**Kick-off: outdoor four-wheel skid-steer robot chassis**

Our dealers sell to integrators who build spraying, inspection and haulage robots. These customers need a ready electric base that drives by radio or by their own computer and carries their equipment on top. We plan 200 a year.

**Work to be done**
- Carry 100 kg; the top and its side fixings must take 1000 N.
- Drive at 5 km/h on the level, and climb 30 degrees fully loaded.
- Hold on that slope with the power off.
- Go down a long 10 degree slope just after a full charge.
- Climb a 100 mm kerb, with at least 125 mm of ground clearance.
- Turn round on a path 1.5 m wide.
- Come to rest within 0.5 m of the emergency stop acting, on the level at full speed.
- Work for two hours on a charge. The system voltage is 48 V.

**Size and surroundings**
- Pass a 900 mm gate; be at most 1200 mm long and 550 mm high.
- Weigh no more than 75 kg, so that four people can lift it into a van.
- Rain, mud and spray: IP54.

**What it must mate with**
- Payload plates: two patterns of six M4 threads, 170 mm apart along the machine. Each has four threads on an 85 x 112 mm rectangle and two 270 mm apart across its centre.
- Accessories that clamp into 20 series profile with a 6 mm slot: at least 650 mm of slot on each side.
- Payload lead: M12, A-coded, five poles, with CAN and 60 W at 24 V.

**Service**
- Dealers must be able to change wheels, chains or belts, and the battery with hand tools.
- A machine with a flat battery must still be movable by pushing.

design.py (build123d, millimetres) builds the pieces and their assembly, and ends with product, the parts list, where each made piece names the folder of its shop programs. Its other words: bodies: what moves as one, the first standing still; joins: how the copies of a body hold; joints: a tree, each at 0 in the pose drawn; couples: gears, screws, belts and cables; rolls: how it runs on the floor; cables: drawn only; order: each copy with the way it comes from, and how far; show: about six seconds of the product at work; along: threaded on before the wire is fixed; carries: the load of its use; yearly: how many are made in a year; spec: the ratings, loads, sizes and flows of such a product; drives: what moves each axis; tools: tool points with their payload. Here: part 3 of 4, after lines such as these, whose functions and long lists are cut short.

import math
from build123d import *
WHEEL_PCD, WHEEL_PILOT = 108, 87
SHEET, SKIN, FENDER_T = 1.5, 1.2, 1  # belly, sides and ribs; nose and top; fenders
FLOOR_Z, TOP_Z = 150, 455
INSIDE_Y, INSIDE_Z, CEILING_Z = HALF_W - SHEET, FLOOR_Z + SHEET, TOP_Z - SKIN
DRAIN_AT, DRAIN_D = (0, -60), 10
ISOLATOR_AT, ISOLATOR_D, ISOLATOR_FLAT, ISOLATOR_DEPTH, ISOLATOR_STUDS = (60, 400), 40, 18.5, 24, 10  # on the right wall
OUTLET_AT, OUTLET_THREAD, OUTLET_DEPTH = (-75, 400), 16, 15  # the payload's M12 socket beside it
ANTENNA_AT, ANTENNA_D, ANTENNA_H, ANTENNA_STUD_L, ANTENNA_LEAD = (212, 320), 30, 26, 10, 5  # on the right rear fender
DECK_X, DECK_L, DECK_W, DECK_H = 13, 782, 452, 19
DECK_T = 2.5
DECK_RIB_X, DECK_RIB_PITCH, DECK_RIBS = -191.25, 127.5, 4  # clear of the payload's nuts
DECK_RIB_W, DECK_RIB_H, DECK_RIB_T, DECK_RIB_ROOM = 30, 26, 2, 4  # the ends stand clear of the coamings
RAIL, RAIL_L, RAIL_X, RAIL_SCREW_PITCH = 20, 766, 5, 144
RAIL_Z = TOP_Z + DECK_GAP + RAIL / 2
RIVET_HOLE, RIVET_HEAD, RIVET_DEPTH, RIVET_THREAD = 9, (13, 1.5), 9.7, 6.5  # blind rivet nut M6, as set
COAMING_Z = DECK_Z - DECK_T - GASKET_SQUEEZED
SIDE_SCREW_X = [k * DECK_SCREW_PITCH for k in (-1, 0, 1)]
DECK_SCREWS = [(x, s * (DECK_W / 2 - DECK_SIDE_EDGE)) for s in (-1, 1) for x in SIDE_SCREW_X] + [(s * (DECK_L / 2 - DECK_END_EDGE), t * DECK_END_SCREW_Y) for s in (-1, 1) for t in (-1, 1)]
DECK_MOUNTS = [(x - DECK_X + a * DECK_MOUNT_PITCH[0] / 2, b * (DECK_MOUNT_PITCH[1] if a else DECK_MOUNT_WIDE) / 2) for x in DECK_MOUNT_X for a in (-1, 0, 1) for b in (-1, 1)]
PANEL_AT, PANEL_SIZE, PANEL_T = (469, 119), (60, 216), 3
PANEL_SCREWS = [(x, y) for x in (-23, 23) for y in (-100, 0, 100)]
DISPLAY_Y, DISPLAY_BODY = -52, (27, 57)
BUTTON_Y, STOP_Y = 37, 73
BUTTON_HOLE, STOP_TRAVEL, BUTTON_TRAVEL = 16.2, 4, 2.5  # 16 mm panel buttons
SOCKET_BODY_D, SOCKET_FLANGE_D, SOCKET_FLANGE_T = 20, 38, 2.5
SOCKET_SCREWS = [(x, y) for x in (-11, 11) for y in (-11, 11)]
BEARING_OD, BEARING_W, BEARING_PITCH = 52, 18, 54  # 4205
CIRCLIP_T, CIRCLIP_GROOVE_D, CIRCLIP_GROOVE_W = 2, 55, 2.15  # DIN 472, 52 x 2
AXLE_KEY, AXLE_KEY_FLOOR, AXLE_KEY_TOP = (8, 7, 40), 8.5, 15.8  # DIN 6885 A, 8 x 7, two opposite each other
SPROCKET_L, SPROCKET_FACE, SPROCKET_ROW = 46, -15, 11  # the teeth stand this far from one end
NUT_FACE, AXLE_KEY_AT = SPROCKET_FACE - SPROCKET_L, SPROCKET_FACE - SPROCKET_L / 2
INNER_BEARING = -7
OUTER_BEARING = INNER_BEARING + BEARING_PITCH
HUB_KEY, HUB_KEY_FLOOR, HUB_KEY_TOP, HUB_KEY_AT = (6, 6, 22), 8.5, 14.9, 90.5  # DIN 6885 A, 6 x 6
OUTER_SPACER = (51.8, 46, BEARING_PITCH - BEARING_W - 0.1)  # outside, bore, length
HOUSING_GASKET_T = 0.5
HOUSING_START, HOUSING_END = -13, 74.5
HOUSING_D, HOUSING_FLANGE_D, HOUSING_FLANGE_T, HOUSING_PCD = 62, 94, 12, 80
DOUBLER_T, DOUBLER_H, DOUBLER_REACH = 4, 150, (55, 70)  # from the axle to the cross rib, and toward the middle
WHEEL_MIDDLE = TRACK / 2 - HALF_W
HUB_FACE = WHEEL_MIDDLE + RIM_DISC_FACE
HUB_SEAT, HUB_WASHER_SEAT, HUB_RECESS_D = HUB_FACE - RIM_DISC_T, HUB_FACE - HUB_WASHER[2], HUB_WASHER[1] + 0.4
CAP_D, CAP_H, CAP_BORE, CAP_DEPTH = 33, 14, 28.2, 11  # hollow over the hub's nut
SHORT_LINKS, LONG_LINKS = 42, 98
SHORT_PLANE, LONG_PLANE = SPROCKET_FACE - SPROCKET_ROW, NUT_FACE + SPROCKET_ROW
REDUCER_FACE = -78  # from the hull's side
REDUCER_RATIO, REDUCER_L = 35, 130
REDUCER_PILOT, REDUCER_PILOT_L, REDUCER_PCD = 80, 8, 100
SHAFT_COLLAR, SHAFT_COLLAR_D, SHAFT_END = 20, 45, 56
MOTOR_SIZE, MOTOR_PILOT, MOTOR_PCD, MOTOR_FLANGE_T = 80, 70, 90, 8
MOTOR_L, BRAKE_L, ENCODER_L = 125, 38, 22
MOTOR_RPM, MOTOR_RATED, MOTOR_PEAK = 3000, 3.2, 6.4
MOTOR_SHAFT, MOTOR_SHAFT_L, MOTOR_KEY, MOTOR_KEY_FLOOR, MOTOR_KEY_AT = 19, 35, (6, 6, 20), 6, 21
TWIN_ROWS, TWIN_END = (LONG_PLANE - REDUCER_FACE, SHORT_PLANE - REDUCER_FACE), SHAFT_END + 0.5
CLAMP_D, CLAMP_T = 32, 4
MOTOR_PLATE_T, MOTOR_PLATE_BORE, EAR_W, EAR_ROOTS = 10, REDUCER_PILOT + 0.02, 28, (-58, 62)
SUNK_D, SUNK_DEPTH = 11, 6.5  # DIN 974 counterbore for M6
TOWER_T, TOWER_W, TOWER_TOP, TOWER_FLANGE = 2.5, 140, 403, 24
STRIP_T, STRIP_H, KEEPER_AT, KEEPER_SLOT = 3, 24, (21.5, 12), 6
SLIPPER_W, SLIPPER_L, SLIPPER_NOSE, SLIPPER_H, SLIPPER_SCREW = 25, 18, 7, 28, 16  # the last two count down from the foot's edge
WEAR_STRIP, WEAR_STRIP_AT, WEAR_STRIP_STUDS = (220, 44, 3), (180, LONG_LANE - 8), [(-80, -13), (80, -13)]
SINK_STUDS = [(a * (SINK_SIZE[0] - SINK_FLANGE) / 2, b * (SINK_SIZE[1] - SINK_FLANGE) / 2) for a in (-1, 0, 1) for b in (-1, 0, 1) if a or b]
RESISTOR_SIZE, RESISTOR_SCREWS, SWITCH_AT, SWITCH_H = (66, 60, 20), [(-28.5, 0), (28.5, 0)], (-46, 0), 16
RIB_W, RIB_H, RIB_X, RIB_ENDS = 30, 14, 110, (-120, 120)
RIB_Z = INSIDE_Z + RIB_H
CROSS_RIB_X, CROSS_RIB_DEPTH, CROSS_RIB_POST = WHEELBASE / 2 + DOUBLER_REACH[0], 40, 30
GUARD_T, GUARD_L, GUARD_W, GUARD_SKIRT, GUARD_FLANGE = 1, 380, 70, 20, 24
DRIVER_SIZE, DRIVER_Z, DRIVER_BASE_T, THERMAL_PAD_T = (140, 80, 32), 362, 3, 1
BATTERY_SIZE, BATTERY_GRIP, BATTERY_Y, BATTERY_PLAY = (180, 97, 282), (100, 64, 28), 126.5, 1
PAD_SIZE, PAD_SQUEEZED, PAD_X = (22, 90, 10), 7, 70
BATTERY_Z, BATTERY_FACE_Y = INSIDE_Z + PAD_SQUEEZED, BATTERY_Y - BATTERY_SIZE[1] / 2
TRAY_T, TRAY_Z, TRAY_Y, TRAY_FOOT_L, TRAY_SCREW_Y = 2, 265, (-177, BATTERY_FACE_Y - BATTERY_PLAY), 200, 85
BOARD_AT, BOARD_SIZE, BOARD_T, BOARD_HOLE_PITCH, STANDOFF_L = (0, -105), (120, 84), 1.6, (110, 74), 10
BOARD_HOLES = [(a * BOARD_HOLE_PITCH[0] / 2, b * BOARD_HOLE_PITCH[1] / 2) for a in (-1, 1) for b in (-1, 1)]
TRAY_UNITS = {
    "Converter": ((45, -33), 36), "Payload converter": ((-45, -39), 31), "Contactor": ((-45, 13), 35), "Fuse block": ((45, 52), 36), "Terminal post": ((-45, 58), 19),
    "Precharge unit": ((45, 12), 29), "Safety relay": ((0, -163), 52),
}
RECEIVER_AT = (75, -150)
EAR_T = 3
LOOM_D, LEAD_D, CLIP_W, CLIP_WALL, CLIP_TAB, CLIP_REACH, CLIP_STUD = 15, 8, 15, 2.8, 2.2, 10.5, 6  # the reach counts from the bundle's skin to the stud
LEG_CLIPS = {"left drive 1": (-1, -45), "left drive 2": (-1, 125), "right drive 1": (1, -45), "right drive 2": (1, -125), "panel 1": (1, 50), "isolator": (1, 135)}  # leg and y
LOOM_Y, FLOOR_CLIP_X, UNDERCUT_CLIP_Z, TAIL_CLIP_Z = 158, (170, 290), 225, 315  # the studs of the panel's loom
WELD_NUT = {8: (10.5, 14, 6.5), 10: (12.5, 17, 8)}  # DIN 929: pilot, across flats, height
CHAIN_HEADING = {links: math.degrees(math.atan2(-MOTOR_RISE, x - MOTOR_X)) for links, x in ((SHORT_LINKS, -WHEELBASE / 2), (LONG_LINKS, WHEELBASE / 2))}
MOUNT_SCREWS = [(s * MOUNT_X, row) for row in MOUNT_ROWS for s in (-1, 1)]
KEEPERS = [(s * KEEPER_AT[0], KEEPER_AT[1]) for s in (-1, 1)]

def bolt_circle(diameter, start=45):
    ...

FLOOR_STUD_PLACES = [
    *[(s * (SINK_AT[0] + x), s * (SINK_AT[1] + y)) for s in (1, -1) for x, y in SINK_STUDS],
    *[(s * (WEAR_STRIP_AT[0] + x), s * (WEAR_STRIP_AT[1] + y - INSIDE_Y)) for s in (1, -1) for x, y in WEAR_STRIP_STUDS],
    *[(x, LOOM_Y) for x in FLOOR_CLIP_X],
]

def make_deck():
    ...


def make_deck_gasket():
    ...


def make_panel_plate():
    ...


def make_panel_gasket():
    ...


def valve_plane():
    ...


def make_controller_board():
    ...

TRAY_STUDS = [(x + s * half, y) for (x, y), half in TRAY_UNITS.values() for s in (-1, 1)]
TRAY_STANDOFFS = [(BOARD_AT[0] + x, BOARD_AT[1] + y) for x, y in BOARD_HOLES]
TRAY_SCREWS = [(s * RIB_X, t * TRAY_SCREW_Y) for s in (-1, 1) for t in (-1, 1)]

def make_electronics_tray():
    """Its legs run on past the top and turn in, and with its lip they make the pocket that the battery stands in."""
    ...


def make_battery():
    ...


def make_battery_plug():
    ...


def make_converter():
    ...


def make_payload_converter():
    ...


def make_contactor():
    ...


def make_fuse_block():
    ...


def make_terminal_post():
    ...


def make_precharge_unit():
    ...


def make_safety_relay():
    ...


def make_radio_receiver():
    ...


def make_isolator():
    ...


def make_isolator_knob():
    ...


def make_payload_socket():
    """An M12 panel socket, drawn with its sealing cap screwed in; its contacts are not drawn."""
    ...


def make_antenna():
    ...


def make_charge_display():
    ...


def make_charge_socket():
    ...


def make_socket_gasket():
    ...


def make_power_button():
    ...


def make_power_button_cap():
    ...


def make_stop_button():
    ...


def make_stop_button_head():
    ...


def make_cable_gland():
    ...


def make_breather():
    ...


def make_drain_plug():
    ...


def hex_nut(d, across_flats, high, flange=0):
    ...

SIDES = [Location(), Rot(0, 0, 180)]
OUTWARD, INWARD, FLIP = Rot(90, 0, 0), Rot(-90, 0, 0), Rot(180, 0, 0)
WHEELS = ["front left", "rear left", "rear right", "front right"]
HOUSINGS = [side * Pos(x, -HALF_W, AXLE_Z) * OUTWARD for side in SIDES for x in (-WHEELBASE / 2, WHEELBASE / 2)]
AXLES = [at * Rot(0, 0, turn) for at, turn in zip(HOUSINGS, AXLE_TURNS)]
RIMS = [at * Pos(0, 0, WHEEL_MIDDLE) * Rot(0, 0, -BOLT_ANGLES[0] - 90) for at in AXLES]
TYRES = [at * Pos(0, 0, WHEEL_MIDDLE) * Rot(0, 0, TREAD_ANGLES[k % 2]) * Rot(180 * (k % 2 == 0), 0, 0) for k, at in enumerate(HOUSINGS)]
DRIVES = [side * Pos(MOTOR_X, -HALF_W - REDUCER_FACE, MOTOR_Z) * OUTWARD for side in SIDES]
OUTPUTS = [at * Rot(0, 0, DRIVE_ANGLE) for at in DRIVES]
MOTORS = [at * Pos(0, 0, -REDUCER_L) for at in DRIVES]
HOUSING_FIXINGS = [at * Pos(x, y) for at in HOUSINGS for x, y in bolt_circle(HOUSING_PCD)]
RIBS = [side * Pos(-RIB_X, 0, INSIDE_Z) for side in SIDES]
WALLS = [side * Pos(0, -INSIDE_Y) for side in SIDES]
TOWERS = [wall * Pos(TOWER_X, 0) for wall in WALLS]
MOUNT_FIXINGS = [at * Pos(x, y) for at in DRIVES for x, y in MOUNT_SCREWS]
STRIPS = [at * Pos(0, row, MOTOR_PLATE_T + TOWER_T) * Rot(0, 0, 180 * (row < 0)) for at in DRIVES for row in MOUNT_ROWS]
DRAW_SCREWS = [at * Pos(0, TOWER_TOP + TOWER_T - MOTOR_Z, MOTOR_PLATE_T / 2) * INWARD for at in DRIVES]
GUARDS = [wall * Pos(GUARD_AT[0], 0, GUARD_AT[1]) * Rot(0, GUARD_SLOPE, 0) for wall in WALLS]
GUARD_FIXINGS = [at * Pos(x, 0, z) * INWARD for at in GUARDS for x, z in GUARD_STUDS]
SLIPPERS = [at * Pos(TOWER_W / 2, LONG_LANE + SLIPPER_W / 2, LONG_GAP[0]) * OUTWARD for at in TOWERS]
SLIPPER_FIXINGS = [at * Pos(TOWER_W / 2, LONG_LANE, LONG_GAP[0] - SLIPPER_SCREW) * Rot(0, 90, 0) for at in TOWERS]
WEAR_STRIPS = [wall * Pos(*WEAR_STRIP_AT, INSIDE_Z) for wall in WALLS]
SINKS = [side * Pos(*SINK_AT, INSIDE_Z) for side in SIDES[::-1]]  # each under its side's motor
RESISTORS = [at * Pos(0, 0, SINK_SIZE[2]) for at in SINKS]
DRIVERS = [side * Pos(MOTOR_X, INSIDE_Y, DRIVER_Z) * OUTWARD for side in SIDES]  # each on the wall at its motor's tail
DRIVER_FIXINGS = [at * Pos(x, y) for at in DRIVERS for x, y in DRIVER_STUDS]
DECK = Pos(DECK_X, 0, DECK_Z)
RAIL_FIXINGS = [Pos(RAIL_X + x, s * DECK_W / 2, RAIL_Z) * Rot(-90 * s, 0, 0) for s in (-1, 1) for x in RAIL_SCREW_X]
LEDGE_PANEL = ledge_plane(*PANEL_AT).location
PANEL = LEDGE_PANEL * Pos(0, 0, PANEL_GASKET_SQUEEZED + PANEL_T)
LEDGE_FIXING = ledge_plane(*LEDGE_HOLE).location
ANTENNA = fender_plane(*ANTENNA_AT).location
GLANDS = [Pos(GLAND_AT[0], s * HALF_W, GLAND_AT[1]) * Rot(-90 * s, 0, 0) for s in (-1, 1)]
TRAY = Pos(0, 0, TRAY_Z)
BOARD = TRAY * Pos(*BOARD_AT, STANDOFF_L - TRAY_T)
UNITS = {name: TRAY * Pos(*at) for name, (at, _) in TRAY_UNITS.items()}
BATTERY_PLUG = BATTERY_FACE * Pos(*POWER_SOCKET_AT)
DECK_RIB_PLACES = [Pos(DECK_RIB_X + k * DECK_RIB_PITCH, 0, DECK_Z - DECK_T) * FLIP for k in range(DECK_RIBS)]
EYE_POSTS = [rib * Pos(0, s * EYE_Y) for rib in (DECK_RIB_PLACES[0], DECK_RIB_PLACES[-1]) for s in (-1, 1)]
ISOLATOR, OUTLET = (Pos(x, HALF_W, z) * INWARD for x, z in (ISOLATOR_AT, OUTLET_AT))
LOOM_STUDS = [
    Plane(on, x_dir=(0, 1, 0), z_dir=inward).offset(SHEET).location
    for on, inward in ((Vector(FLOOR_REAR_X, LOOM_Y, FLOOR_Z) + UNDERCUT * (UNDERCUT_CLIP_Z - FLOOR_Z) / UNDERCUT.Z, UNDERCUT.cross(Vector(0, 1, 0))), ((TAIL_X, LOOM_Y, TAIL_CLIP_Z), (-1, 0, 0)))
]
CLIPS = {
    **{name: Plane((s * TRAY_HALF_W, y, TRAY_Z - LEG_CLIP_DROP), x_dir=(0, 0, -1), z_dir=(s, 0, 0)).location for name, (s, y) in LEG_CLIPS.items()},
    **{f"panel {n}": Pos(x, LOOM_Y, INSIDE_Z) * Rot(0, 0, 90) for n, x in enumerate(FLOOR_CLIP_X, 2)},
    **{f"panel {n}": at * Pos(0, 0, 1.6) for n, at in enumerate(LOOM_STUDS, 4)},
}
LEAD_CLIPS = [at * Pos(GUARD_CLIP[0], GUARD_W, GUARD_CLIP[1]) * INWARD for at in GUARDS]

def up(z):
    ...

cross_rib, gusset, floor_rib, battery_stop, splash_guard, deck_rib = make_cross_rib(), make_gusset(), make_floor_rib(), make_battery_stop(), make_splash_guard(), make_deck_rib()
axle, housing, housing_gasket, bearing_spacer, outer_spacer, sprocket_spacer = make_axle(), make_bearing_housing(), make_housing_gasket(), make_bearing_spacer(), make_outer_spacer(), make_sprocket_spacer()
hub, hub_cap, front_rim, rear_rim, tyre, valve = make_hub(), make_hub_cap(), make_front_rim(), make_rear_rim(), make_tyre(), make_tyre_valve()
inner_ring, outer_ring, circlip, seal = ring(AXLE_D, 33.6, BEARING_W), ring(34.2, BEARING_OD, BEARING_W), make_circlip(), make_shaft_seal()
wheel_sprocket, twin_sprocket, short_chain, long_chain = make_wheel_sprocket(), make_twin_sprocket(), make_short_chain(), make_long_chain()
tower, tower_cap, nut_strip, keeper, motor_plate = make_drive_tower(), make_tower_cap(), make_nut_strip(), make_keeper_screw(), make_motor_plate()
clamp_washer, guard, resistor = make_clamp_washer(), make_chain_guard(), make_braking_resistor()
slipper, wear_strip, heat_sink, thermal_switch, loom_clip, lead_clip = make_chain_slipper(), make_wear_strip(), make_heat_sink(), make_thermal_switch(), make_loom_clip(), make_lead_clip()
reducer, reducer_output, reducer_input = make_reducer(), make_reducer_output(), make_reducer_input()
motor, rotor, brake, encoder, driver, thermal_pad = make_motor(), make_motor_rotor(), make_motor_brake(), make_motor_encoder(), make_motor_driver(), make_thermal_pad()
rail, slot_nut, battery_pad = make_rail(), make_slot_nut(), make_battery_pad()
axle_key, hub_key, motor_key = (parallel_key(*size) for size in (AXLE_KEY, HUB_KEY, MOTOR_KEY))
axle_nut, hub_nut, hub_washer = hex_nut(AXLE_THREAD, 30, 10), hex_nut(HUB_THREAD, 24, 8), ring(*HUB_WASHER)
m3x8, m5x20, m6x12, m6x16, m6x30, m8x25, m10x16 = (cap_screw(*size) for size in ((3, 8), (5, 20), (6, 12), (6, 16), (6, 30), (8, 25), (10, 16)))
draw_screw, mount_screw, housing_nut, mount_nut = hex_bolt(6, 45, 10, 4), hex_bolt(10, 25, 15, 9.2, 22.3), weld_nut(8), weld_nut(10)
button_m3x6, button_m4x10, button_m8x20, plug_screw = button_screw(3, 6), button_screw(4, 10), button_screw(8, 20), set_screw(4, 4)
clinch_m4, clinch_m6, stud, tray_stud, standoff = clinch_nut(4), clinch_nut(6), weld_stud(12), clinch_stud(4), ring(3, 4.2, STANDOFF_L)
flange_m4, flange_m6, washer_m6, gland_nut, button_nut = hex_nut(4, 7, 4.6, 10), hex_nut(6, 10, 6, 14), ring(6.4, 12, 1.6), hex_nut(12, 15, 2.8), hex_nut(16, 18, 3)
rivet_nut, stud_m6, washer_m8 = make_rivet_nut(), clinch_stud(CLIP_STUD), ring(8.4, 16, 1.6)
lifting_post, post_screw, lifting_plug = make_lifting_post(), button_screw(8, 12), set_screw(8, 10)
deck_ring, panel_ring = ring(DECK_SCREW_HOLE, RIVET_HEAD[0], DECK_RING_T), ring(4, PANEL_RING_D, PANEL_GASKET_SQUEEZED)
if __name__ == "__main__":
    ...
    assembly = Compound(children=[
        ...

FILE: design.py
        *[at * up(-SHEET - DOUBLER_T) * FLIP * housing_nut for at in HOUSING_FIXINGS],  # Housing nut
        *[side * Pos(-CROSS_RIB_X - SHEET, 0, INSIDE_Z) * Rot(90, 90, 0) * cross_rib for side in SIDES],  # Cross rib
        *[up(CEILING_Z) * Pos(DECK_X + x, 0) * wall * Rot(90, 90, 0) * up(-SHEET / 2) * gusset for wall in WALLS for x in SIDE_SCREW_X],  # Gusset
        *[at * floor_rib for at in RIBS],  # Floor rib
        *[Pos(0, BATTERY_Y) * Rot(0, 0, a) * Pos(BATTERY_SIZE[1] / 2 + BATTERY_PLAY, 0, INSIDE_Z) * battery_stop for a in (-90, 90)],  # Battery stop
        *[at * tower for at in TOWERS],  # Drive tower
        *[at * up(TOWER_TOP) * tower_cap for at in TOWERS],  # Tower cap
        *[at * nut_strip for at in STRIPS],  # Nut strip
        *[at * up(MOTOR_PLATE_T + TOWER_T + STRIP_T) * mount_nut for at in MOUNT_FIXINGS],  # Mount nut
        *[at * Pos(x, y) * FLIP * keeper for at in STRIPS for x, y in KEEPERS],  # Keeper screw with thread lock
        *[at * Pos(0, s * TRAY_SCREW_Y, RIB_H - SHEET) * FLIP * clinch_m6 for at in RIBS for s in (-1, 1)],  # Rib nut
        *[Pos(DECK_X + x, y, COAMING_Z) * rivet_nut for x, y in DECK_SCREWS],  # Coaming nut
        *[at * up(-SKIN) * FLIP * clinch_m4 for at in [LEDGE_PANEL * Pos(*p) for p in PANEL_SCREWS] + [LEDGE_FIXING]],  # Ledge nut
        *[at * stud for at in GUARD_FIXINGS + DRIVER_FIXINGS + LOOM_STUDS],  # Weld stud
        *[Pos(x, y, FLOOR_Z) * stud_m6 for x, y in FLOOR_STUD_PLACES],  # Floor stud
        Pos(*DRAIN_AT, FLOOR_Z) * make_drain_plug(),  # Drain plug-1
        *[at * housing for at in HOUSINGS],  # Bearing housing
        *[at * housing_gasket for at in HOUSINGS],  # Housing gasket
        *[at * up(HOUSING_GASKET_T + HOUSING_FLANGE_T) * m8x25 for at in HOUSING_FIXINGS],  # Housing screw with thread lock
        *[at * up(z) * outer_ring for at in HOUSINGS for z in (INNER_BEARING, OUTER_BEARING)],  # Bearing outer ring
        *[at * up(OUTER_BEARING - OUTER_SPACER[2]) * outer_spacer for at in HOUSINGS],  # Outer spacer
        *[at * up(z) * inner_ring for at in AXLES for z in (INNER_BEARING, OUTER_BEARING)],  # Bearing inner ring
        *[at * up(INNER_BEARING - CIRCLIP_T) * circlip for at in HOUSINGS],  # Circlip
        *[at * up(HOUSING_END) * FLIP * seal for at in HOUSINGS],  # Shaft seal
        *[at * axle for at in AXLES],  # Axle
        *[at * up(INNER_BEARING + BEARING_W) * bearing_spacer for at in AXLES],  # Bearing spacer
        *[at * up(SPROCKET_FACE) * sprocket_spacer for at in AXLES],  # Sprocket spacer
        *[at * Rot(0, 0, turn) * Pos(AXLE_KEY_FLOOR, 0, AXLE_KEY_AT) * axle_key for at in AXLES for turn in (0, 180)],  # Axle key

        *[at * (up(LONG_PLANE) if k % 2 else up(SHORT_PLANE) * FLIP) * wheel_sprocket for k, at in enumerate(AXLES)],  # Wheel sprocket
        *[at * up(NUT_FACE) * FLIP * axle_nut for at in AXLES],  # Axle nut with thread lock
        *[at * Pos(HUB_KEY_FLOOR, 0, HUB_KEY_AT) * hub_key for at in AXLES],  # Hub key
        *[at * hub for at in AXLES],  # Hub
        *[at * up(HUB_WASHER_SEAT) * hub_washer for at in AXLES],  # Hub washer
        *[at * up(HUB_FACE) * hub_nut for at in AXLES],  # Hub nut with thread lock
        *[at * up(HUB_FACE) * hub_cap for at in AXLES],  # Hub cap
        *[at * up(HUB_FACE + CAP_H) * m6x12 for at in AXLES],  # Cap screw with thread lock
        *[at * front_rim for at in (RIMS[0], RIMS[3])],  # Front rim
        *[at * rear_rim for at in RIMS[1:3]],  # Rear rim
        *[at * Rot(180 * (k in (1, 2)), 0, 0) * valve_plane().location * valve for k, at in enumerate(RIMS)],  # Tyre valve
        *[at * tyre for at in TYRES],  # Tyre
        *[at * Pos(x, y, HUB_FACE) * m10x16 for at in AXLES for x, y in bolt_circle(WHEEL_PCD, 0)],  # Wheel screw with thread lock
        *[at * motor_plate for at in DRIVES],  # Motor plate
        *[at * reducer for at in DRIVES],  # Reducer
        *[at * reducer_output for at in OUTPUTS],  # Reducer output
        *[at * reducer_input for at in DRIVES],  # Reducer input
        *[at * Pos(x, y, MOTOR_PLATE_T - SUNK_DEPTH) * m6x16 for at in DRIVES for x, y in bolt_circle(REDUCER_PCD)],  # Reducer screw with thread lock
        *[at * motor for at in MOTORS],  # Motor
        *[at * rotor for at in MOTORS],  # Motor rotor
        *[at * Pos(MOTOR_KEY_FLOOR, 0, MOTOR_KEY_AT) * motor_key for at in MOTORS],  # Motor key
        *[at * up(-MOTOR_L) * brake for at in MOTORS],  # Motor brake
        *[at * up(-MOTOR_L - BRAKE_L) * encoder for at in MOTORS],  # Motor encoder
        *[at * Pos(x, y, -MOTOR_FLANGE_T) * FLIP * m5x20 for at in MOTORS for x, y in bolt_circle(MOTOR_PCD)],  # Motor screw with thread lock
        *[at * twin_sprocket for at in OUTPUTS],  # Twin sprocket
        *[at * up(TWIN_END) * clamp_washer for at in OUTPUTS],  # Clamp washer
        *[at * up(TWIN_END + CLAMP_T) * button_m8x20 for at in OUTPUTS],  # Sprocket screw with thread lock
        *[at * washer_m6 for at in DRAW_SCREWS],  # Draw washer
        *[at * up(1.6) * draw_screw for at in DRAW_SCREWS],  # Draw screw with thread lock
        *[at * FLIP * mount_screw for at in MOUNT_FIXINGS],  # Mount screw with thread lock
        *[at * up(SHORT_PLANE - REDUCER_FACE) * Rot(0, 0, CHAIN_HEADING[SHORT_LINKS]) * short_chain for at in DRIVES],  # Short chain
        *[at * up(LONG_PLANE - REDUCER_FACE) * Rot(0, 0, CHAIN_HEADING[LONG_LINKS]) * long_chain for at in DRIVES],  # Long chain
        *[at * slipper for at in SLIPPERS],  # Chain slipper
        *[at * up(-TOWER_T) * FLIP * clinch_m6 for at in SLIPPER_FIXINGS],  # Slipper nut
        *[at * up(SLIPPER_L) * washer_m6 for at in SLIPPER_FIXINGS],  # Slipper washer
        *[at * up(SLIPPER_L + 1.6) * m6x30 for at in SLIPPER_FIXINGS],  # Slipper screw with thread lock
        *[at * wear_strip for at in WEAR_STRIPS],  # Wear strip
        *[at * Pos(x, y, WEAR_STRIP[2]) * flange_m6 for at in WEAR_STRIPS for x, y in WEAR_STRIP_STUDS],  # Strip nut
        *[at * guard for at in GUARDS],  # Chain guard
        *[at * up(GUARD_T) * flange_m6 for at in GUARD_FIXINGS],  # Guard nut
        *[at * thermal_pad for at in DRIVERS],  # Thermal pad
        *[at * up(THERMAL_PAD_T) * driver for at in DRIVERS],  # Motor driver
        *[at * up(THERMAL_PAD_T + DRIVER_BASE_T) * flange_m6 for at in DRIVER_FIXINGS],  # Driver nut
        *[at * heat_sink for at in SINKS],  # Heat sink
        *[at * Pos(x, y) * flange_m6 for at in RESISTORS for x, y in SINK_STUDS],  # Sink nut
        *[at * resistor for at in RESISTORS],  # Braking resistor
        *[at * Pos(x, y, EAR_T) * button_m4x10 for at in RESISTORS for x, y in RESISTOR_SCREWS],  # Resistor screw with thread lock
        *[at * Pos(*SWITCH_AT) * thermal_switch for at in RESISTORS],  # Thermal switch
        *[at * battery_pad for at in [Pos(s * PAD_X, BATTERY_Y, INSIDE_Z) for s in (-1, 1)] + [rib * Pos(0, -BATTERY_Y, DECK_RIB_H) for rib in DECK_RIB_PLACES[1:3]]],  # Battery pad
        Pos(0, BATTERY_Y, BATTERY_Z) * make_battery(),  # Battery-1
        BATTERY_PLUG * make_battery_plug(),  # Battery plug-1
        TRAY * make_electronics_tray(),  # Electronics tray-1
        *[Pos(x, y, RIB_Z + TRAY_T) * washer_m6 for x, y in TRAY_SCREWS],  # Tray washer
        *[Pos(x, y, RIB_Z + TRAY_T + 1.6) * m6x12 for x, y in TRAY_SCREWS],  # Tray screw with thread lock
        *[TRAY * Pos(x, y, -TRAY_T) * tray_stud for x, y in TRAY_STUDS],  # Tray stud
        *[TRAY * Pos(x, y, EAR_T) * flange_m4 for x, y in TRAY_STUDS],  # Tray nut
        *[TRAY * Pos(x, y, -TRAY_T) * standoff for x, y in TRAY_STANDOFFS],  # Standoff
        BOARD * make_controller_board(),  # Controller board-1
        *[BOARD * Pos(x, y, BOARD_T) * m3x8 for x, y in BOARD_HOLES],  # Board screw with thread lock
        UNITS["Converter"] * make_converter(),  # Converter-1
        UNITS["Payload converter"] * make_payload_converter(),  # Payload converter-1
        UNITS["Contactor"] * make_contactor(),  # Contactor-1
        UNITS["Fuse block"] * make_fuse_block(),  # Fuse block-1
        UNITS["Terminal post"] * make_terminal_post(),  # Terminal post-1
        UNITS["Precharge unit"] * make_precharge_unit(),  # Precharge unit-1
        UNITS["Safety relay"] * make_safety_relay(),  # Safety relay-1
        TRAY * Pos(*RECEIVER_AT) * Rot(0, 0, 90) * make_radio_receiver(),  # Radio receiver-1
        *[at * stud_m6 for at in [CLIPS[name] * up(-TRAY_T) for name in LEG_CLIPS] + [at * up(-GUARD_T) for at in LEAD_CLIPS]],  # Clip stud
        *[at * washer_m8 for at in LOOM_STUDS],  # Clip washer
        *[at * loom_clip for at in CLIPS.values()],  # Loom clip
        *[at * lead_clip for at in LEAD_CLIPS],  # Lead clip
        *[at * up(CLIP_TAB) * flange_m6 for at in [*CLIPS.values(), *LEAD_CLIPS]],  # Clip nut
        ISOLATOR * make_isolator(),  # Isolator-1
        ISOLATOR * make_isolator_knob(),  # Isolator knob-1
        ISOLATOR * up(-SHEET) * FLIP * hex_nut(ISOLATOR_D, 46, 5),  # Isolator nut-1
        OUTLET * make_payload_socket(),  # Payload socket-1
        OUTLET * up(-SHEET) * FLIP * hex_nut(OUTLET_THREAD, 19, 3),  # Socket nut-1
        ANTENNA * make_antenna(),  # Antenna-1
        ANTENNA * up(-FENDER_T) * FLIP * gland_nut,  # Antenna nut-1
        GLANDS[1] * make_cable_gland(),  # Cable gland-1
        GLANDS[0] * make_breather(),  # Breather-1
        *[at * up(-SHEET) * FLIP * gland_nut for at in GLANDS],  # Gland nut
        PANEL * make_panel_plate(),  # Panel plate-1
        LEDGE_PANEL * make_panel_gasket(),  # Panel gasket-1
        *[LEDGE_PANEL * Pos(x, y) * panel_ring for x, y in PANEL_SCREWS],  # Panel ring
        *[PANEL * Pos(x, y) * button_m4x10 for x, y in PANEL_SCREWS],  # Panel screw with thread lock
        PANEL * Pos(0, DISPLAY_Y) * make_charge_display(),  # Charge display-1
        PANEL * make_socket_gasket(),  # Socket gasket-1
        PANEL * make_charge_socket(),  # Charge socket-1
        *[PANEL * Pos(x, y, SOCKET_FLANGE_T) * button_m3x6 for x, y in SOCKET_SCREWS],  # Socket screw with thread lock
        PANEL * Pos(0, BUTTON_Y) * make_power_button(),  # Power button-1
        PANEL * Pos(0, BUTTON_Y) * make_power_button_cap(),  # Power button cap-1
        PANEL * Pos(0, STOP_Y) * make_stop_button(),  # Emergency stop button-1
        PANEL * Pos(0, STOP_Y) * make_stop_button_head(),  # Emergency stop head-1
        *[PANEL * Pos(0, y, -PANEL_T) * FLIP * button_nut for y in (BUTTON_Y, STOP_Y)],  # Button nut
        DECK * make_deck(),  # Deck-1
        *[at * deck_rib for at in DECK_RIB_PLACES],  # Deck rib
        *[at * lifting_post for at in EYE_POSTS],  # Lifting post
        *[at * up(DECK_RIB_H) * post_screw for at in EYE_POSTS],  # Post screw with thread lock
        *[at * up(0.5 - DECK_T) * FLIP * lifting_plug for at in EYE_POSTS],  # Lifting plug with thread lock
        Pos(DECK_X, 0, COAMING_Z) * make_deck_gasket(),  # Deck gasket-1
        *[Pos(DECK_X + x, y, COAMING_Z + RIVET_HEAD[1]) * deck_ring for x, y in DECK_SCREWS],  # Deck ring
        *[DECK * Pos(x, y) * m6x16 for x, y in DECK_SCREWS],  # Deck screw with thread lock
        *[DECK * Pos(x, y, -DECK_T) * FLIP * clinch_m4 for x, y in DECK_MOUNTS],  # Payload nut
        *[at * plug_screw for at in [DECK * Pos(x, y, -1) for x, y in DECK_MOUNTS] + [LEDGE_FIXING * up(-0.5)]],  # Blanking screw with thread lock
        *[Pos(RAIL_X, s * (DECK_W + RAIL) / 2, RAIL_Z) * rail for s in (-1, 1)],  # Rail
        *[at * slot_nut for at in RAIL_FIXINGS],  # Slot nut
        *[at * up(-DECK_T) * FLIP * button_m4x10 for at in RAIL_FIXINGS],  # Rail screw with thread lock
    ])


# ---------------------------------------------------------------- product


def copies(name, *numbers):
    return [f"{name}-{n}" for n in numbers]


def every(name, count):
    return copies(name, *range(1, count + 1))


def two(name, k):
    """The two copies that belong to unit k."""
    return copies(name, 2 * k - 1, 2 * k)


def three(name, k):
    """The three copies that belong to side k."""
    return copies(name, *range(3 * k - 2, 3 * k + 1))


def four(name, k):
    """The four copies that belong to unit k."""
    return copies(name, *range(4 * k - 3, 4 * k + 1))


def point(at, *local):
    return [round(v, 2) for v in (at * Pos(*local)).position]


def way(at, *local):
    return [round(v, 4) for v in (at * Pos(*local)).position - at.position]


def made(name, material, finish):
    return {name: {"folder": name.lower().replace(" ", "_"), "material": material, "finish": finish}}


def bought(name, what, material, finish, grams, *threads, **more):
    return {name: {"bought": what, "material": material, "finish": finish, "grams": grams, **({"threads": list(threads)} if threads else {}), **more}}


def thread(male, d, pitch, start, end, at=(0, 0)):
    return {"male": male, "d": d, "pitch": pitch, "from": [*at, start], "to": [*at, end]}


def standard(names, what, finish="stainless steel"):
    return {name: {"bought": what, "finish": finish} for name in names}


BLACK = "#2b2b2c paint"
MOTOR = "brushless servo motor 48 V, 1 kW continuous, 2 kW peak, 3.2 N m, 3000 rpm down to 39 V, 80 mm flange, with 24 V spring brake 4 N m with hand release, and 2500 line encoder"
REDUCER = "heavy-duty planetary reducer 35:1, size 90, two stages, 140 N m rated, 250 N m peak, 420 N m emergency stop, taper roller output bearings for 9 kN radial, splined shaft DIN 5480 W22"
BEARING = "double-row deep groove ball bearing 4205-2RS, 25 x 52 x 18, static rating 14.6 kN, greased for life"  # balls, cages and lips are not drawn
CHAIN = "sealed X-ring roller chain 428, pitch 12.7, breaking load 30 kN, {} links with connecting link"
POWER_BUTTON = "panel push button 16 mm, latching, 60 V 5 A, lit"
ISOLATOR_SWITCH = "rotary battery isolator switch 72 V, 150 A, IP67, with panel seal, lockable knob, body M40 x 1.5"
STOP_BUTTON = "emergency stop button 16 mm, IP65, 30 mm mushroom head, twist release, 2 NC"
FENDERS = ["Front left fender", "Rear left fender", "Rear right fender", "Front right fender"]
HULL = ["Belly", "Side panel", "Service side panel", "Nose", "Top panel", *FENDERS, "Fender ring", "Splash guard", "Side coaming", "End coaming", "Cross rib", "Gusset", "Floor rib", "Battery stop"]

pieces = {}
for entry in [
    *[made(name, "steel DC01", BLACK) for name in HULL],
    *[made(name, "mild steel S235", BLACK) for name in ("Drive tower", "Tower cap")],
    made("Doubler", "structural steel S355", BLACK),
    *[made(name, "aluminium 5052-H32", "#5c5c5e paint") for name in ("Deck", "Deck rib")],
    made("Rail", "aluminium 6063-T6", "clear anodised aluminium"),
    made("Panel plate", "steel DC01", BLACK),
    *[made(name, "foam", "black foam") for name in ("Deck gasket", "Panel gasket", "Battery pad")],  # closed-cell EPDM sponge
    made("Housing gasket", "card", "dark grey card"),  # oil-proof gasket paper
    made("Thermal pad", "silicone", "grey silicone"),
    made("Axle", "alloy steel 42CrMo4", "blackened steel"),
    made("Bearing housing", "aluminium 6061-T6", "#222223 anodised"),
    *[made(name, "free-cutting steel 11SMnPb30", "zinc steel") for name in ("Bearing spacer", "Sprocket spacer")],
    *[made(name, "aluminium 6061-T6", "aluminium") for name in ("Outer spacer", "Motor plate")],
    made("Hub", "alloy steel 42CrMo4", "#222223 zinc flake"),
    made("Heat sink", "aluminium 6063-T6", "#222223 anodised"),
    *[made(name, "acetal (POM)", "black plastic") for name in ("Chain slipper", "Wear strip")],
    made("Hub cap", "aluminium 6061-T6", "#222223 anodised"),
    *[made(name, "mild steel S235", "zinc steel") for name in ("Clamp washer", "Nut strip", "Lifting post")],
    *[made(name, "steel C45", "blackened steel") for name in ("Wheel sprocket", "Twin sprocket")],
    *[made(name, "aluminium 5052-H32", "aluminium") for name in ("Chain guard", "Electronics tray")],
    made("Controller board", "FR4", "green"),
    bought("Tyre", "tubeless all-terrain tyre 15.5 x 5.5-7, reinforced, 130 kg", "rubber", "#2e2e2f rubber", 2900),
    bought("Front rim", "rolled aluminium rim 7 x 5, four holes on 108, valve outboard", "aluminium 6061-T6", "#1f1f20 paint", 670),
    bought("Rear rim", "rolled aluminium rim 7 x 5, four holes on 108, valve inboard", "aluminium 6061-T6", "#1f1f20 paint", 700),
    bought("Tyre valve", "snap-in tyre valve for an 11.3 hole, short", "rubber", "black rubber", 6),
    bought("Motor", MOTOR, "aluminium and electrical steel", "black paint", 2200),
    bought("Motor rotor", MOTOR, "steel", "steel", 750),
    bought("Motor brake", MOTOR, "steel", "black paint", 600),
    bought("Motor encoder", MOTOR, "aluminium", "dark grey paint", 130),
    bought("Reducer", REDUCER, "steel and aluminium", "aluminium", 3350, *[thread(False, 6, 1, 0, -12, at) for at in bolt_circle(REDUCER_PCD)], *[thread(False, 5, 0.8, -REDUCER_L, 15 - REDUCER_L, at) for at in bolt_circle(MOTOR_PCD)]),
    bought("Reducer output", REDUCER, "alloy steel 42CrMo4", "steel", 450, thread(False, 8, 1.25, SHAFT_END, SHAFT_END - 19)),
    bought("Reducer input", REDUCER, "steel", "steel", 200),
    *[bought(name, CHAIN.format(links), "steel", "grey steel", 10.5 * links) for name, links in (("Short chain", SHORT_LINKS), ("Long chain", LONG_LINKS))],
    bought("Bearing outer ring", BEARING, "bearing steel 100Cr6", "steel", 110),
    bought("Bearing inner ring", BEARING, "bearing steel 100Cr6", "steel", 50),
    bought("Axle key", "parallel key 8 x 7 x 40, round ends, DIN 6885", "steel C45", "bright steel", 16.8),
    bought("Hub key", "parallel key 6 x 6 x 22, round ends, DIN 6885", "steel C45", "bright steel", 5.8),
    bought("Motor key", "parallel key 6 x 6 x 20, round ends, DIN 6885", "steel C45", "bright steel", 5.3),
    bought("Circlip", "bore circlip DIN 472 52 x 2, groove 55 x 2.15", "spring steel", "blackened spring steel", 8.8, flexible=True),
    bought("Shaft seal", "rotary shaft seal 32 x 47 x 7, type AS, nbr", "rubber", "black rubber", 16),
    bought("Battery", "lithium-ion battery pack 48 V 20 Ah, 100 A peak, with thermistor, protection board (BMS) that reports on CAN and blocks charging when full or freezing, shrouded power socket and diode-blocked charging socket", "plastic", "#27508f plastic", 5600),
    bought("Battery plug", "keyed and latched two-pole battery plug 120 A, angled, finger-proof", "plastic", "grey plastic", 60),
    bought("Motor driver", "servo motor driver 48 V, 35 A continuous, 70 A peak, CANopen, with quick-stop input, safe torque off and braking chopper at 57 V", "aluminium", "dark grey paint", 420),
    bought("Braking resistor", "thick-film braking resistor for a heat sink, 4 ohm, 800 W with its base at 85 C, 490 W at 120 C", "aluminium and ceramic", "black plastic", 110),
    bought("Thermal switch", "bimetal disc thermostat, 120 C, opens when hot, 10 A, stud M4", "brass", "brass", 14, thread(True, 4, 0.7, 0, -6)),
    bought("Isolator", ISOLATOR_SWITCH, "pa6", "black plastic", 95, thread(True, ISOLATOR_D, 1.5, 0, -ISOLATOR_DEPTH)),
    bought("Isolator knob", ISOLATOR_SWITCH, "pa6", "#e0353a plastic", 12),
    bought("Isolator nut", "hex lock nut M40x1.5, 46 across flats, 5 high, nylon", "pa6", "black plastic", 4, thread(False, ISOLATOR_D, 1.5, 0, 5)),
    bought("Converter", "DC-DC converter 48 V to 24 V, 5 A, potted", "aluminium", "aluminium", 170),
    bought("Payload converter", "DC-DC converter 48 V to 24 V, 3 A, with enable input and electronic current limit that resets itself, potted", "aluminium", "aluminium", 110),
    bought("Contactor", "DC contactor 100 A with mirror contact, coil 24 V 6 W", "plastic", "black plastic", 190),
    bought("Fuse block", "fuse block 70 V with 60 A main fuse, 7.5 A charging fuse, 5 A control fuse and 5 A fuse for the payload converter", "plastic", "black plastic", 80),
    bought("Terminal post", "insulated terminal post M6, 150 A", "plastic", "black plastic", 30),
    bought("Precharge unit", "precharge unit 60 V: resistor 22 ohm 25 W and relay 5 A, coil 24 V 0.5 W, potted", "aluminium", "gold anodised aluminium", 55),
    bought("Safety relay", "two-channel safety relay 24 V 2 W with feedback loop, one instant contact and two contacts delayed by 0.6 s, 3 A", "plastic", "yellow plastic", 190),
    bought("Radio receiver", "radio receiver 2.4 GHz, SBUS, 5 V, with antenna socket", "plastic", "black plastic", 15),
    *[bought(name, f"rubber-lined steel P-clip for {d} mm, band 15 wide, M6", "zinc steel", "zinc steel", grams) for name, d, grams in (("Loom clip", LOOM_D, 13.5), ("Lead clip", LEAD_D, 10))],
    bought("Antenna", "dome antenna 2.4 GHz, 30 x 26, stud M12 x 1.5, IP67, with 5 mm lead", "plastic", "#2b2b2c plastic", 35, thread(True, 12, 1.5, 0, -ANTENNA_STUD_L)),
    bought("Cable gland", "cable gland M12 x 1.5, cable 3 to 6.5 mm, nylon, IP68", "pa6", "black plastic", 4, thread(True, 12, 1.5, 0, -8)),
    bought("Breather", "membrane breather vent M12 x 1.5, IP68", "pa6", "black plastic", 3, thread(True, 12, 1.5, 0, -8)),
    *[bought(name, "hex lock nut M12x1.5, 15 across flats, 2.8 high", "brass", "nickel", 2.3, thread(False, 12, 1.5, 0, 2.8)) for name in ("Gland nut", "Antenna nut")],
    bought("Drain plug", "blind rubber plug for a 10 mm hole in 1.5 mm sheet", "rubber", "black rubber", 0.7, flexible=True),
    bought("Charge display", "battery charge display 48 V, sealed front", "plastic", "#9a9c9e plastic", 22),
    bought("Charge socket", "circular flange socket, 20 mm, 5 poles of 10 A for charger, its pilot and brake release, with screw cap, IP67", "zinc", "#77787a paint", 35),
    bought("Socket gasket", "flange gasket for a 20 mm circular socket, nbr, 0.6 thick", "rubber", "black rubber", 0.5),
    bought("Payload socket", "circular connector M12 A, 5 pins, panel, front mount, 60 V, 4 A, with panel seal and sealing cap, IP67", "brass", "nickel", 24, thread(True, OUTLET_THREAD, 1.5, 0, -OUTLET_DEPTH)),
    bought("Socket nut", "hex lock nut M16x1.5, 19 across flats", "brass", "nickel", 2.8, thread(False, OUTLET_THREAD, 1.5, 0, 3)),
    bought("Power button", POWER_BUTTON, "stainless steel 304", "stainless steel", 14, thread(True, 16, 1, 0, -15)),
    bought("Power button cap", POWER_BUTTON, "plastic", "#cfe2f3 plastic", 2),
    bought("Emergency stop button", STOP_BUTTON, "pa6", "grey plastic", 10, thread(True, 16, 1, 0, -10)),
    bought("Emergency stop head", STOP_BUTTON, "pa6", "#e0353a plastic", 6),
    bought("Button nut", "hex lock nut M16x1, 18 across flats", "brass", "nickel", 2.4, thread(False, 16, 1, 0, 3)),
    bought("Weld stud", "capacitor-discharge weld stud M6 x 12, ISO 13918, steel 4.8", "mild steel S235", "copper plated steel", 2.4, thread(True, 6, 1, 1, 12)),
    *[bought(name, "serrated flange lock nut M6, zinc plated", "steel, class 8", "zinc steel", 3.4, thread(False, 6, 1, 0, 6)) for name in ("Guard nut", "Driver nut", "Sink nut", "Strip nut", "Clip nut")],
    bought("Coaming nut", "blind rivet nut M6 with flat head 13, steel, as set in 1.5 sheet", "zinc steel", "zinc steel", 4.3, thread(False, 6, 1, RIVET_THREAD - RIVET_DEPTH, -RIVET_DEPTH)),
    bought("Housing nut", "hexagon weld nut M8, DIN 929", "mild steel S235", "bright steel", 6.3, thread(False, 8, 1.25, WELD_NUT[8][2], -0.9)),
    bought("Mount nut", "hexagon weld nut M10, DIN 929", "mild steel S235", "bright steel", 11.5, thread(False, 10, 1.5, WELD_NUT[10][2], -0.9)),
    bought("Mount screw with thread lock", "hex flange bolt M10 x 25, class 8.8, zinc plated, DIN 6921", "steel, class 8.8", "zinc steel", 30.1, thread(True, 10, 1.5, -3, -25)),  # 46 N m
    bought("Keeper screw with thread lock", "slotted shoulder screw M4, shoulder 5.5 x 3, DIN 923", "steel, class 5.8", "zinc steel", 2, thread(True, 4, 0.7, 0, -6)),
    bought("Deck ring", "spacer ring 7 x 13 x 2", "stainless steel 304", "stainless steel", 1.5),
    bought("Panel ring", "shim ring 4 x 8 x 1, DIN 988, stainless", "stainless steel 304", "stainless steel", 0.3),
    bought("Tray nut", "serrated flange lock nut M4, zinc plated", "steel, class 8", "zinc steel", 1.5, thread(False, 4, 0.7, 0, 4.6)),
    bought("Slot nut", "T-slot nut for 20 series profile, slot 6, M4, slide-in, steel", "steel", "zinc steel", 2, thread(False, 4, 0.7, 0.8, 5.4)),
    standard(["Axle nut with thread lock"], "ISO4035 M20x1.5", "zinc steel"),
    standard(["Hub nut with thread lock"], "ISO4035 M16x1.5", "zinc steel"),  # 95 N m: the taper then holds 290 N m by friction, and the key is its reserve
    standard(["Hub washer"], "ISO7089 M16", "zinc steel"),
    standard(["Rib nut", "Slipper nut"], "CLINCH M6", "steel"),
    standard(["Ledge nut", "Payload nut"], "CLINCH M4", "steel"),
    standard(["Tray stud"], "STUD M4x12", "zinc steel"),
    standard(["Floor stud", "Clip stud"], "STUD M6x12", "zinc steel"),
    standard(["Standoff"], "STANDOFF M3x10", "zinc steel"),
    standard(["Wheel screw with thread lock"], "ISO4762 M10x16"),
    standard(["Housing screw with thread lock"], "ISO4762 M8x25"),  # the thread lock also seals
    standard(["Draw screw with thread lock"], "ISO4017 M6x45", "zinc steel"),
    standard(["Sprocket screw with thread lock"], "ISO7380 M8x20", "zinc steel"),
    standard(["Reducer screw with thread lock"], "ISO4762 M6x16", "zinc steel"),  # class 10.9, 13 N m
    standard(["Deck screw with thread lock"], "ISO4762 M6x16"),
    standard(["Slipper screw with thread lock"], "ISO4762 M6x30"),
    standard(["Tray screw with thread lock", "Cap screw with thread lock"], "ISO4762 M6x12"),
    standard(["Motor screw with thread lock"], "ISO4762 M5x20", "zinc steel"),
    standard(["Board screw with thread lock"], "ISO4762 M3x8"),
    standard(["Rail screw with thread lock", "Panel screw with thread lock", "Resistor screw with thread lock"], "ISO7380 M4x10"),
    standard(["Socket screw with thread lock"], "ISO7380 M3x6"),
    standard(["Blanking screw with thread lock"], "ISO4026 M4x4", "#2b2b2c zinc flake"),
    standard(["Lifting plug with thread lock"], "ISO4026 M8x10", "#2b2b2c zinc flake"),  # makes way for a lifting eye
    standard(["Post screw with thread lock"], "ISO7380 M8x12", "zinc steel"),
    standard(["Tray washer", "Draw washer", "Slipper washer"], "ISO7089 M6"),
    standard(["Clip washer"], "ISO7089 M8"),
]:
    pieces.update(entry)

UP, DOWN = [0, 0, 1], [0, 0, -1]
SIDE_NAMES = ["left", "right"]
RIM_COPIES = ["Front rim-1", "Rear rim-1", "Rear rim-2", "Front rim-2"]
CHAIN_COPIES = ["Short chain-1", "Long chain-1", "Short chain-2", "Long chain-2"]
WALL_COPIES = ["Side panel-1", "Service side panel-1"]
WALL_OF_WHEEL = [wall for wall in WALL_COPIES for _ in range(2)]
WALL_STUDS = [copies("Weld stud", 1, 2, 3, 11, 12, 13, 14), copies("Weld stud", 4, 5, 6, 7, 8, 9, 10)]
RIB_NUTS = {f"Floor rib-{k}": two("Rib nut", k) for k in (1, 2)}
FLOOR_STUDS, TAIL_STUDS, DECK_RIB_COPIES = every("Floor stud", len(FLOOR_STUD_PLACES)), copies("Weld stud", 15, 16), every("Deck rib", DECK_RIBS)
LEG_STUDS, GUARD_CLIP_STUDS = every("Clip stud", len(LEG_CLIPS)), copies("Clip stud", len(LEG_CLIPS) + 1, len(LEG_CLIPS) + 2)
COAMINGS = {"Side coaming-1": (1, 2, 3), "Side coaming-2": (4, 5, 6), "End coaming-1": (7, 8), "End coaming-2": (9, 10)}
PANEL_UP, PANEL_DOWN = way(PANEL, *UP), way(PANEL, *DOWN)


def put(what, source=None, travel=0):
    return {"put": [what] if isinstance(what, str) else what, **({"from": source, "travel": travel} if source else {})}


def lower(what, *moves):
    """Into the hull through the deck opening; the moves lead from the place outward."""
    return {"put": [what] if isinstance(what, str) else what, "path": [*moves, [0, 0, 330]]}


def group(name, *steps):
    return {"group": name, "steps": list(steps)}


# Both buttons latch inside, and the stop button's head is twisted to let go; only their strokes are joints
# The drive units are set in their slots with a spanner, and count as part of the hull
bodies = {"hull": [], "stop button": ["Emergency stop head-1"], "power button": ["Power button cap-1"], "isolator": ["Isolator knob-1"]}
joints = [
    {"name": "stop button", "type": "slide", "on": "hull", "moves": "stop button", "at": point(PANEL, 0, STOP_Y, 0), "axis": PANEL_DOWN, "range": [0, STOP_TRAVEL], "holds_by": ["Emergency stop head-1", "Emergency stop button-1"]},
    {"name": "power button", "type": "slide", "on": "hull", "moves": "power button", "at": point(PANEL, 0, BUTTON_Y, 0), "axis": PANEL_DOWN, "range": [0, BUTTON_TRAVEL], "holds_by": ["Power button cap-1", "Power button-1"]},
    {"name": "isolator", "type": "hinge", "on": "hull", "moves": "isolator", "at": point(ISOLATOR, 0, 0, 0), "axis": [0, 1, 0], "range": [0, 90], "holds_by": ["Isolator knob-1", "Isolator-1"]},
]
couples, drives = [], []

# Hull seams and coamings are MIG welded all along and ground; doublers, ribs, towers, gussets, fenders and deck ribs are stitch welded; studs are stud welded, nuts projection welded
# The beads, which close the open corners between the sheets, are not drawn
joins = [[a, b, "weld"] for a, b in [
    *[(panel, side) for panel in ("Belly-1", "Nose-1", "Top panel-1", "Cross rib-1", "Cross rib-2") for side in WALL_COPIES],
    ("Nose-1", "Belly-1"), ("Top panel-1", "Belly-1"), ("Top panel-1", "Nose-1"),
    *[(rib, "Belly-1") for rib in every("Cross rib", 2) + every("Floor rib", 2) + every("Drive tower", 2) + every("Battery stop", 2) + every("Doubler", 4)],
    *zip(every("Doubler", 4), copies("Cross rib", 1, 2, 2, 1)),
    *[(part, "Top panel-1") for part in [*COAMINGS, *every("Cross rib", 2), *every("Gusset", 6), *every("Drive tower", 2)]],
    *[(gusset_copy, WALL_COPIES[k - 1]) for k in (1, 2) for gusset_copy in three("Gusset", k)],
    *[(side, end) for side in every("Side coaming", 2) for end in every("End coaming", 2)],
    *zip(every("Doubler", 4), WALL_OF_WHEEL), *zip([f"{name}-1" for name in FENDERS], WALL_OF_WHEEL),
    *[pair for part in ("Drive tower", "Tower cap", "Splash guard") for pair in zip(every(part, 2), WALL_COPIES)], *zip(every("Tower cap", 2), every("Drive tower", 2)),
    ("Drive tower-1", "Doubler-1"), ("Drive tower-2", "Doubler-3"),
    ("Splash guard-1", "Rear left fender-1"), ("Splash guard-2", "Rear right fender-1"), ("Fender ring-1", "Rear left fender-1"),
    *[(nut, f"Doubler-{k}") for k in range(1, 5) for nut in four("Housing nut", k)],
    *[(nut, f"Nut strip-{k}") for k in range(1, 5) for nut in two("Mount nut", k)],
    *[(rib, "Deck-1") for rib in DECK_RIB_COPIES], *[(stud_copy, "Belly-1") for stud_copy in TAIL_STUDS],
    *[(stud_copy, WALL_COPIES[k - 1]) for k in (1, 2) for stud_copy in WALL_STUDS[k - 1]],
]]

joins += [[a, b, "press"] for a, b in [
    *[(nut, rib) for rib, nuts in RIB_NUTS.items() for nut in nuts],
    *[(nut, "Deck-1") for nut in every("Payload nut", len(DECK_MOUNTS))],
    *[(stud_copy, "Belly-1") for stud_copy in FLOOR_STUDS], *zip(GUARD_CLIP_STUDS, every("Chain guard", 2)), *zip(every("Slipper nut", 2), every("Drive tower", 2)),
    *[(nut, "Top panel-1") for nut in every("Ledge nut", 7)],
    *[(part, "Electronics tray-1") for part in every("Tray stud", len(TRAY_STUDS)) + every("Standoff", 4) + LEG_STUDS],
    ("Drain plug-1", "Belly-1"), ("Battery plug-1", "Battery-1"),
]]
joins += [[f"Coaming nut-{n}", angle, "crimp"] for angle, nuts in COAMINGS.items() for n in nuts]
joins += [[sink, "Belly-1", "glue"] for sink in every("Heat sink", 2)]  # bedded in silicone sealant
joins += [[post, "Deck-1", "glue"] for post in every("Lifting post", 4)]  # likewise, against rain
joins += [[a, b, "glue"] for a, b in [  # self-adhesive pads and gaskets
    ("Battery pad-1", "Belly-1"), ("Battery pad-2", "Belly-1"), ("Battery pad-3", "Deck rib-2"), ("Battery pad-4", "Deck rib-3"),
    ("Radio receiver-1", "Electronics tray-1"), ("Charge display-1", "Panel plate-1"), *[("Deck gasket-1", angle) for angle in COAMINGS],
]]

order = [
    *[group(rib.lower(), put(rib), put(nuts, DOWN, 15)) for rib, nuts in RIB_NUTS.items()],
    *[group(f"doubler {k}", put(f"Doubler-{k}"), put(four("Housing nut", k), way(at, *DOWN), 15)) for k, at in enumerate(HOUSINGS, 1)],
    *[
        group(f"{name} wall", put(WALL_COPIES[k - 1]), *[put(part, [0, 3 - 2 * k, 0], 20) for part in (f"@doubler {2 * k - 1}", f"@doubler {2 * k}", three("Gusset", k) + WALL_STUDS[k - 1])])
        for k, name in enumerate(SIDE_NAMES, 1)
    ],
    *[group(f"tower {k}", put(f"Drive tower-{k}"), put(f"Slipper nut-{k}", way(at, *DOWN), 15), put(f"Tower cap-{k}", UP, 60)) for k, at in enumerate(SLIPPER_FIXINGS, 1)],
    *[group(f"nut strip {k}", put(f"Nut strip-{k}"), put(two("Mount nut", k), way(at, *UP), 15)) for k, at in enumerate(STRIPS, 1)],
    group("top", put("Top panel-1"), put(every("Ledge nut", 7), PANEL_DOWN, 15)),
    put("Belly-1"), put(FLOOR_STUDS, DOWN, 15), *[put(stud_copy, way(at, *UP), 20) for stud_copy, at in zip(TAIL_STUDS, LOOM_STUDS)],
    *[put(f"@floor rib-{k}", UP, 20) for k in (1, 2)],
    put(every("Battery stop", 2) + every("Cross rib", 2), UP, 40),
    put("@left wall", [0, -1, 0], 30), put("@right wall", [0, 1, 0], 30),
    *[put(f"@tower {k}", UP, 310) for k in (1, 2)],
    put("Nose-1", UP, 260), put("@top", UP, 40),
    *[put(angle, UP, 20) for angle in COAMINGS],
    *[put(f"{name}-1", way(at, *UP), 20) for name, at in zip(FENDERS, HOUSINGS)],
    put("Fender ring-1", UP, 10), put(every("Splash guard", 2), DOWN, 50),
    # The welded hull is drilled for the deck's screws and coated; then the rivet nuts are set
    put(every("Coaming nut", len(DECK_SCREWS)), UP, 20), put("Drain plug-1", DOWN, 10),
    put("Breather-1", [0, -1, 0], 12), put("Cable gland-1", [0, 1, 0], 12), *[lower(f"Gland nut-{k}", way(side, 0, 100, 0)) for k, side in enumerate(SIDES, 1)],
    put("Antenna-1", way(ANTENNA, *UP), 20), put("Antenna nut-1", way(ANTENNA, *DOWN), 15),
    *[lower(what, [0, 0, 100], way(side, 0, 90, 0)) for k, side in enumerate(SIDES, 1) for what in (f"Wear strip-{k}", two("Strip nut", k))],
]

for k, (name, at) in enumerate(zip(WHEELS, AXLES), 1):
    out, back, inboard = way(at, *UP), way(at, *DOWN), [-math.copysign(40, at.position.X), 0, 40]
    inner, outer = ([f"Bearing outer ring-{n}", f"Bearing inner ring-{n}"] for n in (2 * k - 1, 2 * k))
    bodies[f"{name} wheel"] = [
        *[f"{piece}-{k}" for piece in ("Axle", "Bearing spacer", "Sprocket spacer", "Wheel sprocket", "Axle nut with thread lock", "Tyre", "Tyre valve")],
        *[f"{piece}-{k}" for piece in ("Hub", "Hub key", "Hub washer", "Hub nut with thread lock", "Hub cap", "Cap screw with thread lock")],
        RIM_COPIES[k - 1], inner[1], outer[1], *two("Axle key", k), *four("Wheel screw with thread lock", k),
    ]
    joints.append({"name": f"{name} wheel", "type": "hinge", "on": "hull", "moves": f"{name} wheel", "at": point(at, 0, 0, WHEEL_MIDDLE), "axis": [0, -1, 0]})
    couples.append({"follows": f"{name} wheel", "drive": f"{SIDE_NAMES[k > 2]} drive", "between": [f"Wheel sprocket-{k}", f"Twin sprocket-{1 + (k > 2)}"], "belt": CHAIN_COPIES[k - 1]})
    joins += [[f"Shaft seal-{k}", f"Bearing housing-{k}", "press"]] + [[part, f"Axle-{k}", "press"] for part in (inner[1], outer[1])]
    joins += [[f"Circlip-{k}", f"Bearing housing-{k}", "snap"], [f"Tyre-{k}", RIM_COPIES[k - 1], "press"], [f"Tyre valve-{k}", RIM_COPIES[k - 1], "press"]]  # air pressure seats the beads
    order += [
        group(
            f"{name} axle", put(f"Bearing housing-{k}"), put(outer, back, 90), put(f"Shaft seal-{k}", out, 12), put(f"Axle-{k}", out, 155),
            put([f"Bearing spacer-{k}", f"Outer spacer-{k}"], back, 130), put(inner, back, 90), put(f"Circlip-{k}", back, 72), put(f"Housing gasket-{k}", back, 80),
        ),
        put(f"@{name} axle", out, 80), put(four("Housing screw with thread lock", k), out, 110), lower(f"Sprocket spacer-{k}", way(at, 0, 0, -85), inboard),
        *[lower(key, way(at, 10 * s, 0, 0), way(at, 0, 0, -75), inboard) for key, s in zip(two("Axle key", k), (1, -1))],
        lower(f"Wheel sprocket-{k}", way(at, 0, 0, -75), inboard), lower(f"Axle nut with thread lock-{k}", way(at, 0, 0, -30), inboard),
    ]

for k, side in enumerate(SIDES, 1):
    order += [
        # Resistor and switch go on with heat-sink paste
        group(f"heat sink {k}", put(f"Heat sink-{k}"), put([f"Braking resistor-{k}", f"Thermal switch-{k}"], UP, 15), put(two("Resistor screw with thread lock", k), UP, 15)),
        *[lower(what, [0, 0, 60], way(side, 60, 0, 0)) for what in (f"@heat sink {k}", four("Sink nut", 2 * k - 1) + four("Sink nut", 2 * k))],
    ]
for k, (name, at, side) in enumerate(zip(SIDE_NAMES, DRIVES, SIDES), 1):
    out, back = way(at, *UP), way(at, *DOWN)
    bodies[f"{name} drive"] = [f"{piece}-{k}" for piece in ("Reducer output", "Twin sprocket", "Clamp washer", "Sprocket screw with thread lock")]
    bodies[f"{name} rotor"] = [f"Motor rotor-{k}", f"Motor key-{k}", f"Reducer input-{k}"]
    joints += [{"name": f"{name} {part}", "type": "hinge", "on": "hull", "moves": f"{name} {part}", "at": point(at, 0, 0, z), "axis": [0, -1, 0]} for part, z in (("drive", 0), ("rotor", -REDUCER_L))]
    couples.append({"follows": f"{name} rotor", "drive": f"{name} drive", "ratio": REDUCER_RATIO, "between": [f"Reducer input-{k}", f"Reducer output-{k}"], "unit": True})
    drives.append({"joint": f"{name} drive", "by": [f"Motor-{k}", f"Motor rotor-{k}"], "rated": round(0.94 * MOTOR_RATED * REDUCER_RATIO), "peak": round(0.94 * MOTOR_PEAK * REDUCER_RATIO), "speed": round(6 * MOTOR_RPM / REDUCER_RATIO), "brake": True})
    order += [
        *[lower(f"@nut strip {n}", way(side, 0, -20, rise), way(side, 140, 0, 0), way(side, 0, 70, 0)) for n, rise in ((2 * k - 1, 70), (2 * k, -90))],
        lower(four("Keeper screw with thread lock", k), way(side, 0, 40, 0)),
        group(f"{name} motor", put([f"{piece}-{k}" for piece in ("Motor", "Motor rotor", "Motor brake", "Motor encoder")]), put(f"Motor key-{k}", way(at, 1, 0, 0), 40)),
        group(
            f"{name} drive unit", put([f"{piece}-{k}" for piece in ("Reducer", "Reducer output", "Reducer input")]),
            put(f"@{name} motor", back, 40), put(four("Motor screw with thread lock", k), back, 190),
            put(f"Motor plate-{k}", out, 60), put(four("Reducer screw with thread lock", k), out, 20),
            put(f"Twin sprocket-{k}", out, 40), put(f"Clamp washer-{k}", out, 10), put(f"Sprocket screw with thread lock-{k}", out, 25),
        ),
        # The unit hangs on its draw screw while the bolts are started
        lower(f"@{name} drive unit", way(side, 0, 60, 0), way(side, 0, 0, 30), way(side, 150, 0, 0), way(side, 0, -8, 0)),
        put(f"Draw washer-{k}", UP, 80), put(f"Draw screw with thread lock-{k}", UP, 120),
        *[lower(f"Mount screw with thread lock-{4 * k - 3 + n}", way(side, 0, 30, 0), way(side, math.copysign(25, x), 0, 0)) for n, (x, _) in enumerate(MOUNT_SCREWS)],
        *[lower(f"{piece}-{k}", way(side, 45, 0, 0), way(side, 0, 70, 0)) for piece in ("Chain slipper", "Slipper washer", "Slipper screw with thread lock")],
    ]

# With the unit let down and its brake lifted by hand, each chain is laid over the twin sprocket from the tower's open side and closed
order += [{"put": [loop], "in_place": "threaded"} for loop in CHAIN_COPIES]
for k, side in enumerate(SIDES, 1):
    order += [lower(what, way(side, 0, -70, 0)) for what in (f"Thermal pad-{k}", f"Motor driver-{k}", four("Driver nut", k))]
for k, side in enumerate(SIDES, 1):
    order += [group(f"guard {k}", put(f"Chain guard-{k}"), put(GUARD_CLIP_STUDS[k - 1], way(side, 0, -1, 0), 15))]
    order += [lower(f"@guard {k}", way(side, 0, 39, 0), [0, 0, 87], way(side, 0, 30, 0)), lower(three("Guard nut", k), way(side, 0, 70, 0))]

order += [
    put(["Isolator-1", "Isolator knob-1"], [0, 1, 0], 40), put("Payload socket-1", [0, 1, 0], 20), lower(["Isolator nut-1", "Socket nut-1"], [0, -100, 0]),
    put(copies("Battery pad", 1, 2), UP, 330),
    group(
        "tray", put("Electronics tray-1"), put(every("Tray stud", len(TRAY_STUDS)) + every("Standoff", 4), DOWN, 15),
        *[put(stud_copy, way(CLIPS[name], *DOWN), 15) for stud_copy, name in zip(LEG_STUDS, LEG_CLIPS)],
        put([f"{name}-1" for name in (*TRAY_UNITS, "Radio receiver", "Controller board")], UP, 15), put(every("Tray nut", len(TRAY_STUDS)) + every("Board screw with thread lock", 4), UP, 15),
        *[put(f"{piece}-{n}", way(CLIPS[name], *UP), 15) for n, name in enumerate(LEG_CLIPS, 1) for piece in ("Loom clip", "Clip nut")],
    ),
    put("@tray", UP, 320), put(every("Tray washer", 4), UP, 10), put(every("Tray screw with thread lock", 4), UP, 15),
    *[lower(f"Clip washer-{k}", way(at, 0, 0, 15), [FLOOR_CLIP_X[1] - at.position.X, 0, 30]) for k, at in enumerate(LOOM_STUDS, 1)],
    *[lower(f"{piece}-{n}", way(at, 0, 0, 15), [FLOOR_CLIP_X[1] - at.position.X, 0, 30]) for n, at in enumerate(CLIPS.values(), 1) if n > len(LEG_CLIPS) for piece in ("Loom clip", "Clip nut")],
    *[put(what, way(at, *UP), 15) for k, at in enumerate(LEAD_CLIPS, 1) for what in (f"Lead clip-{k}", f"Clip nut-{len(CLIPS) + k}")],
    group(
        "control panel", put("Panel plate-1"), put("Socket gasket-1", PANEL_UP, 10), put(["Charge display-1", "Charge socket-1"], PANEL_UP, 30), put(every("Socket screw with thread lock", 4), PANEL_UP, 12),
        put(["Power button-1", "Power button cap-1"], PANEL_UP, 30), put(["Emergency stop button-1", "Emergency stop head-1"], PANEL_UP, 36), put(every("Button nut", 2), PANEL_DOWN, 35),
    ),
    put("Panel gasket-1", PANEL_UP, 10), put(every("Panel ring", 6), PANEL_UP, 10), put("@control panel", PANEL_UP, 40), put(every("Panel screw with thread lock", 6) + ["Blanking screw with thread lock-13"], PANEL_UP, 15),
]
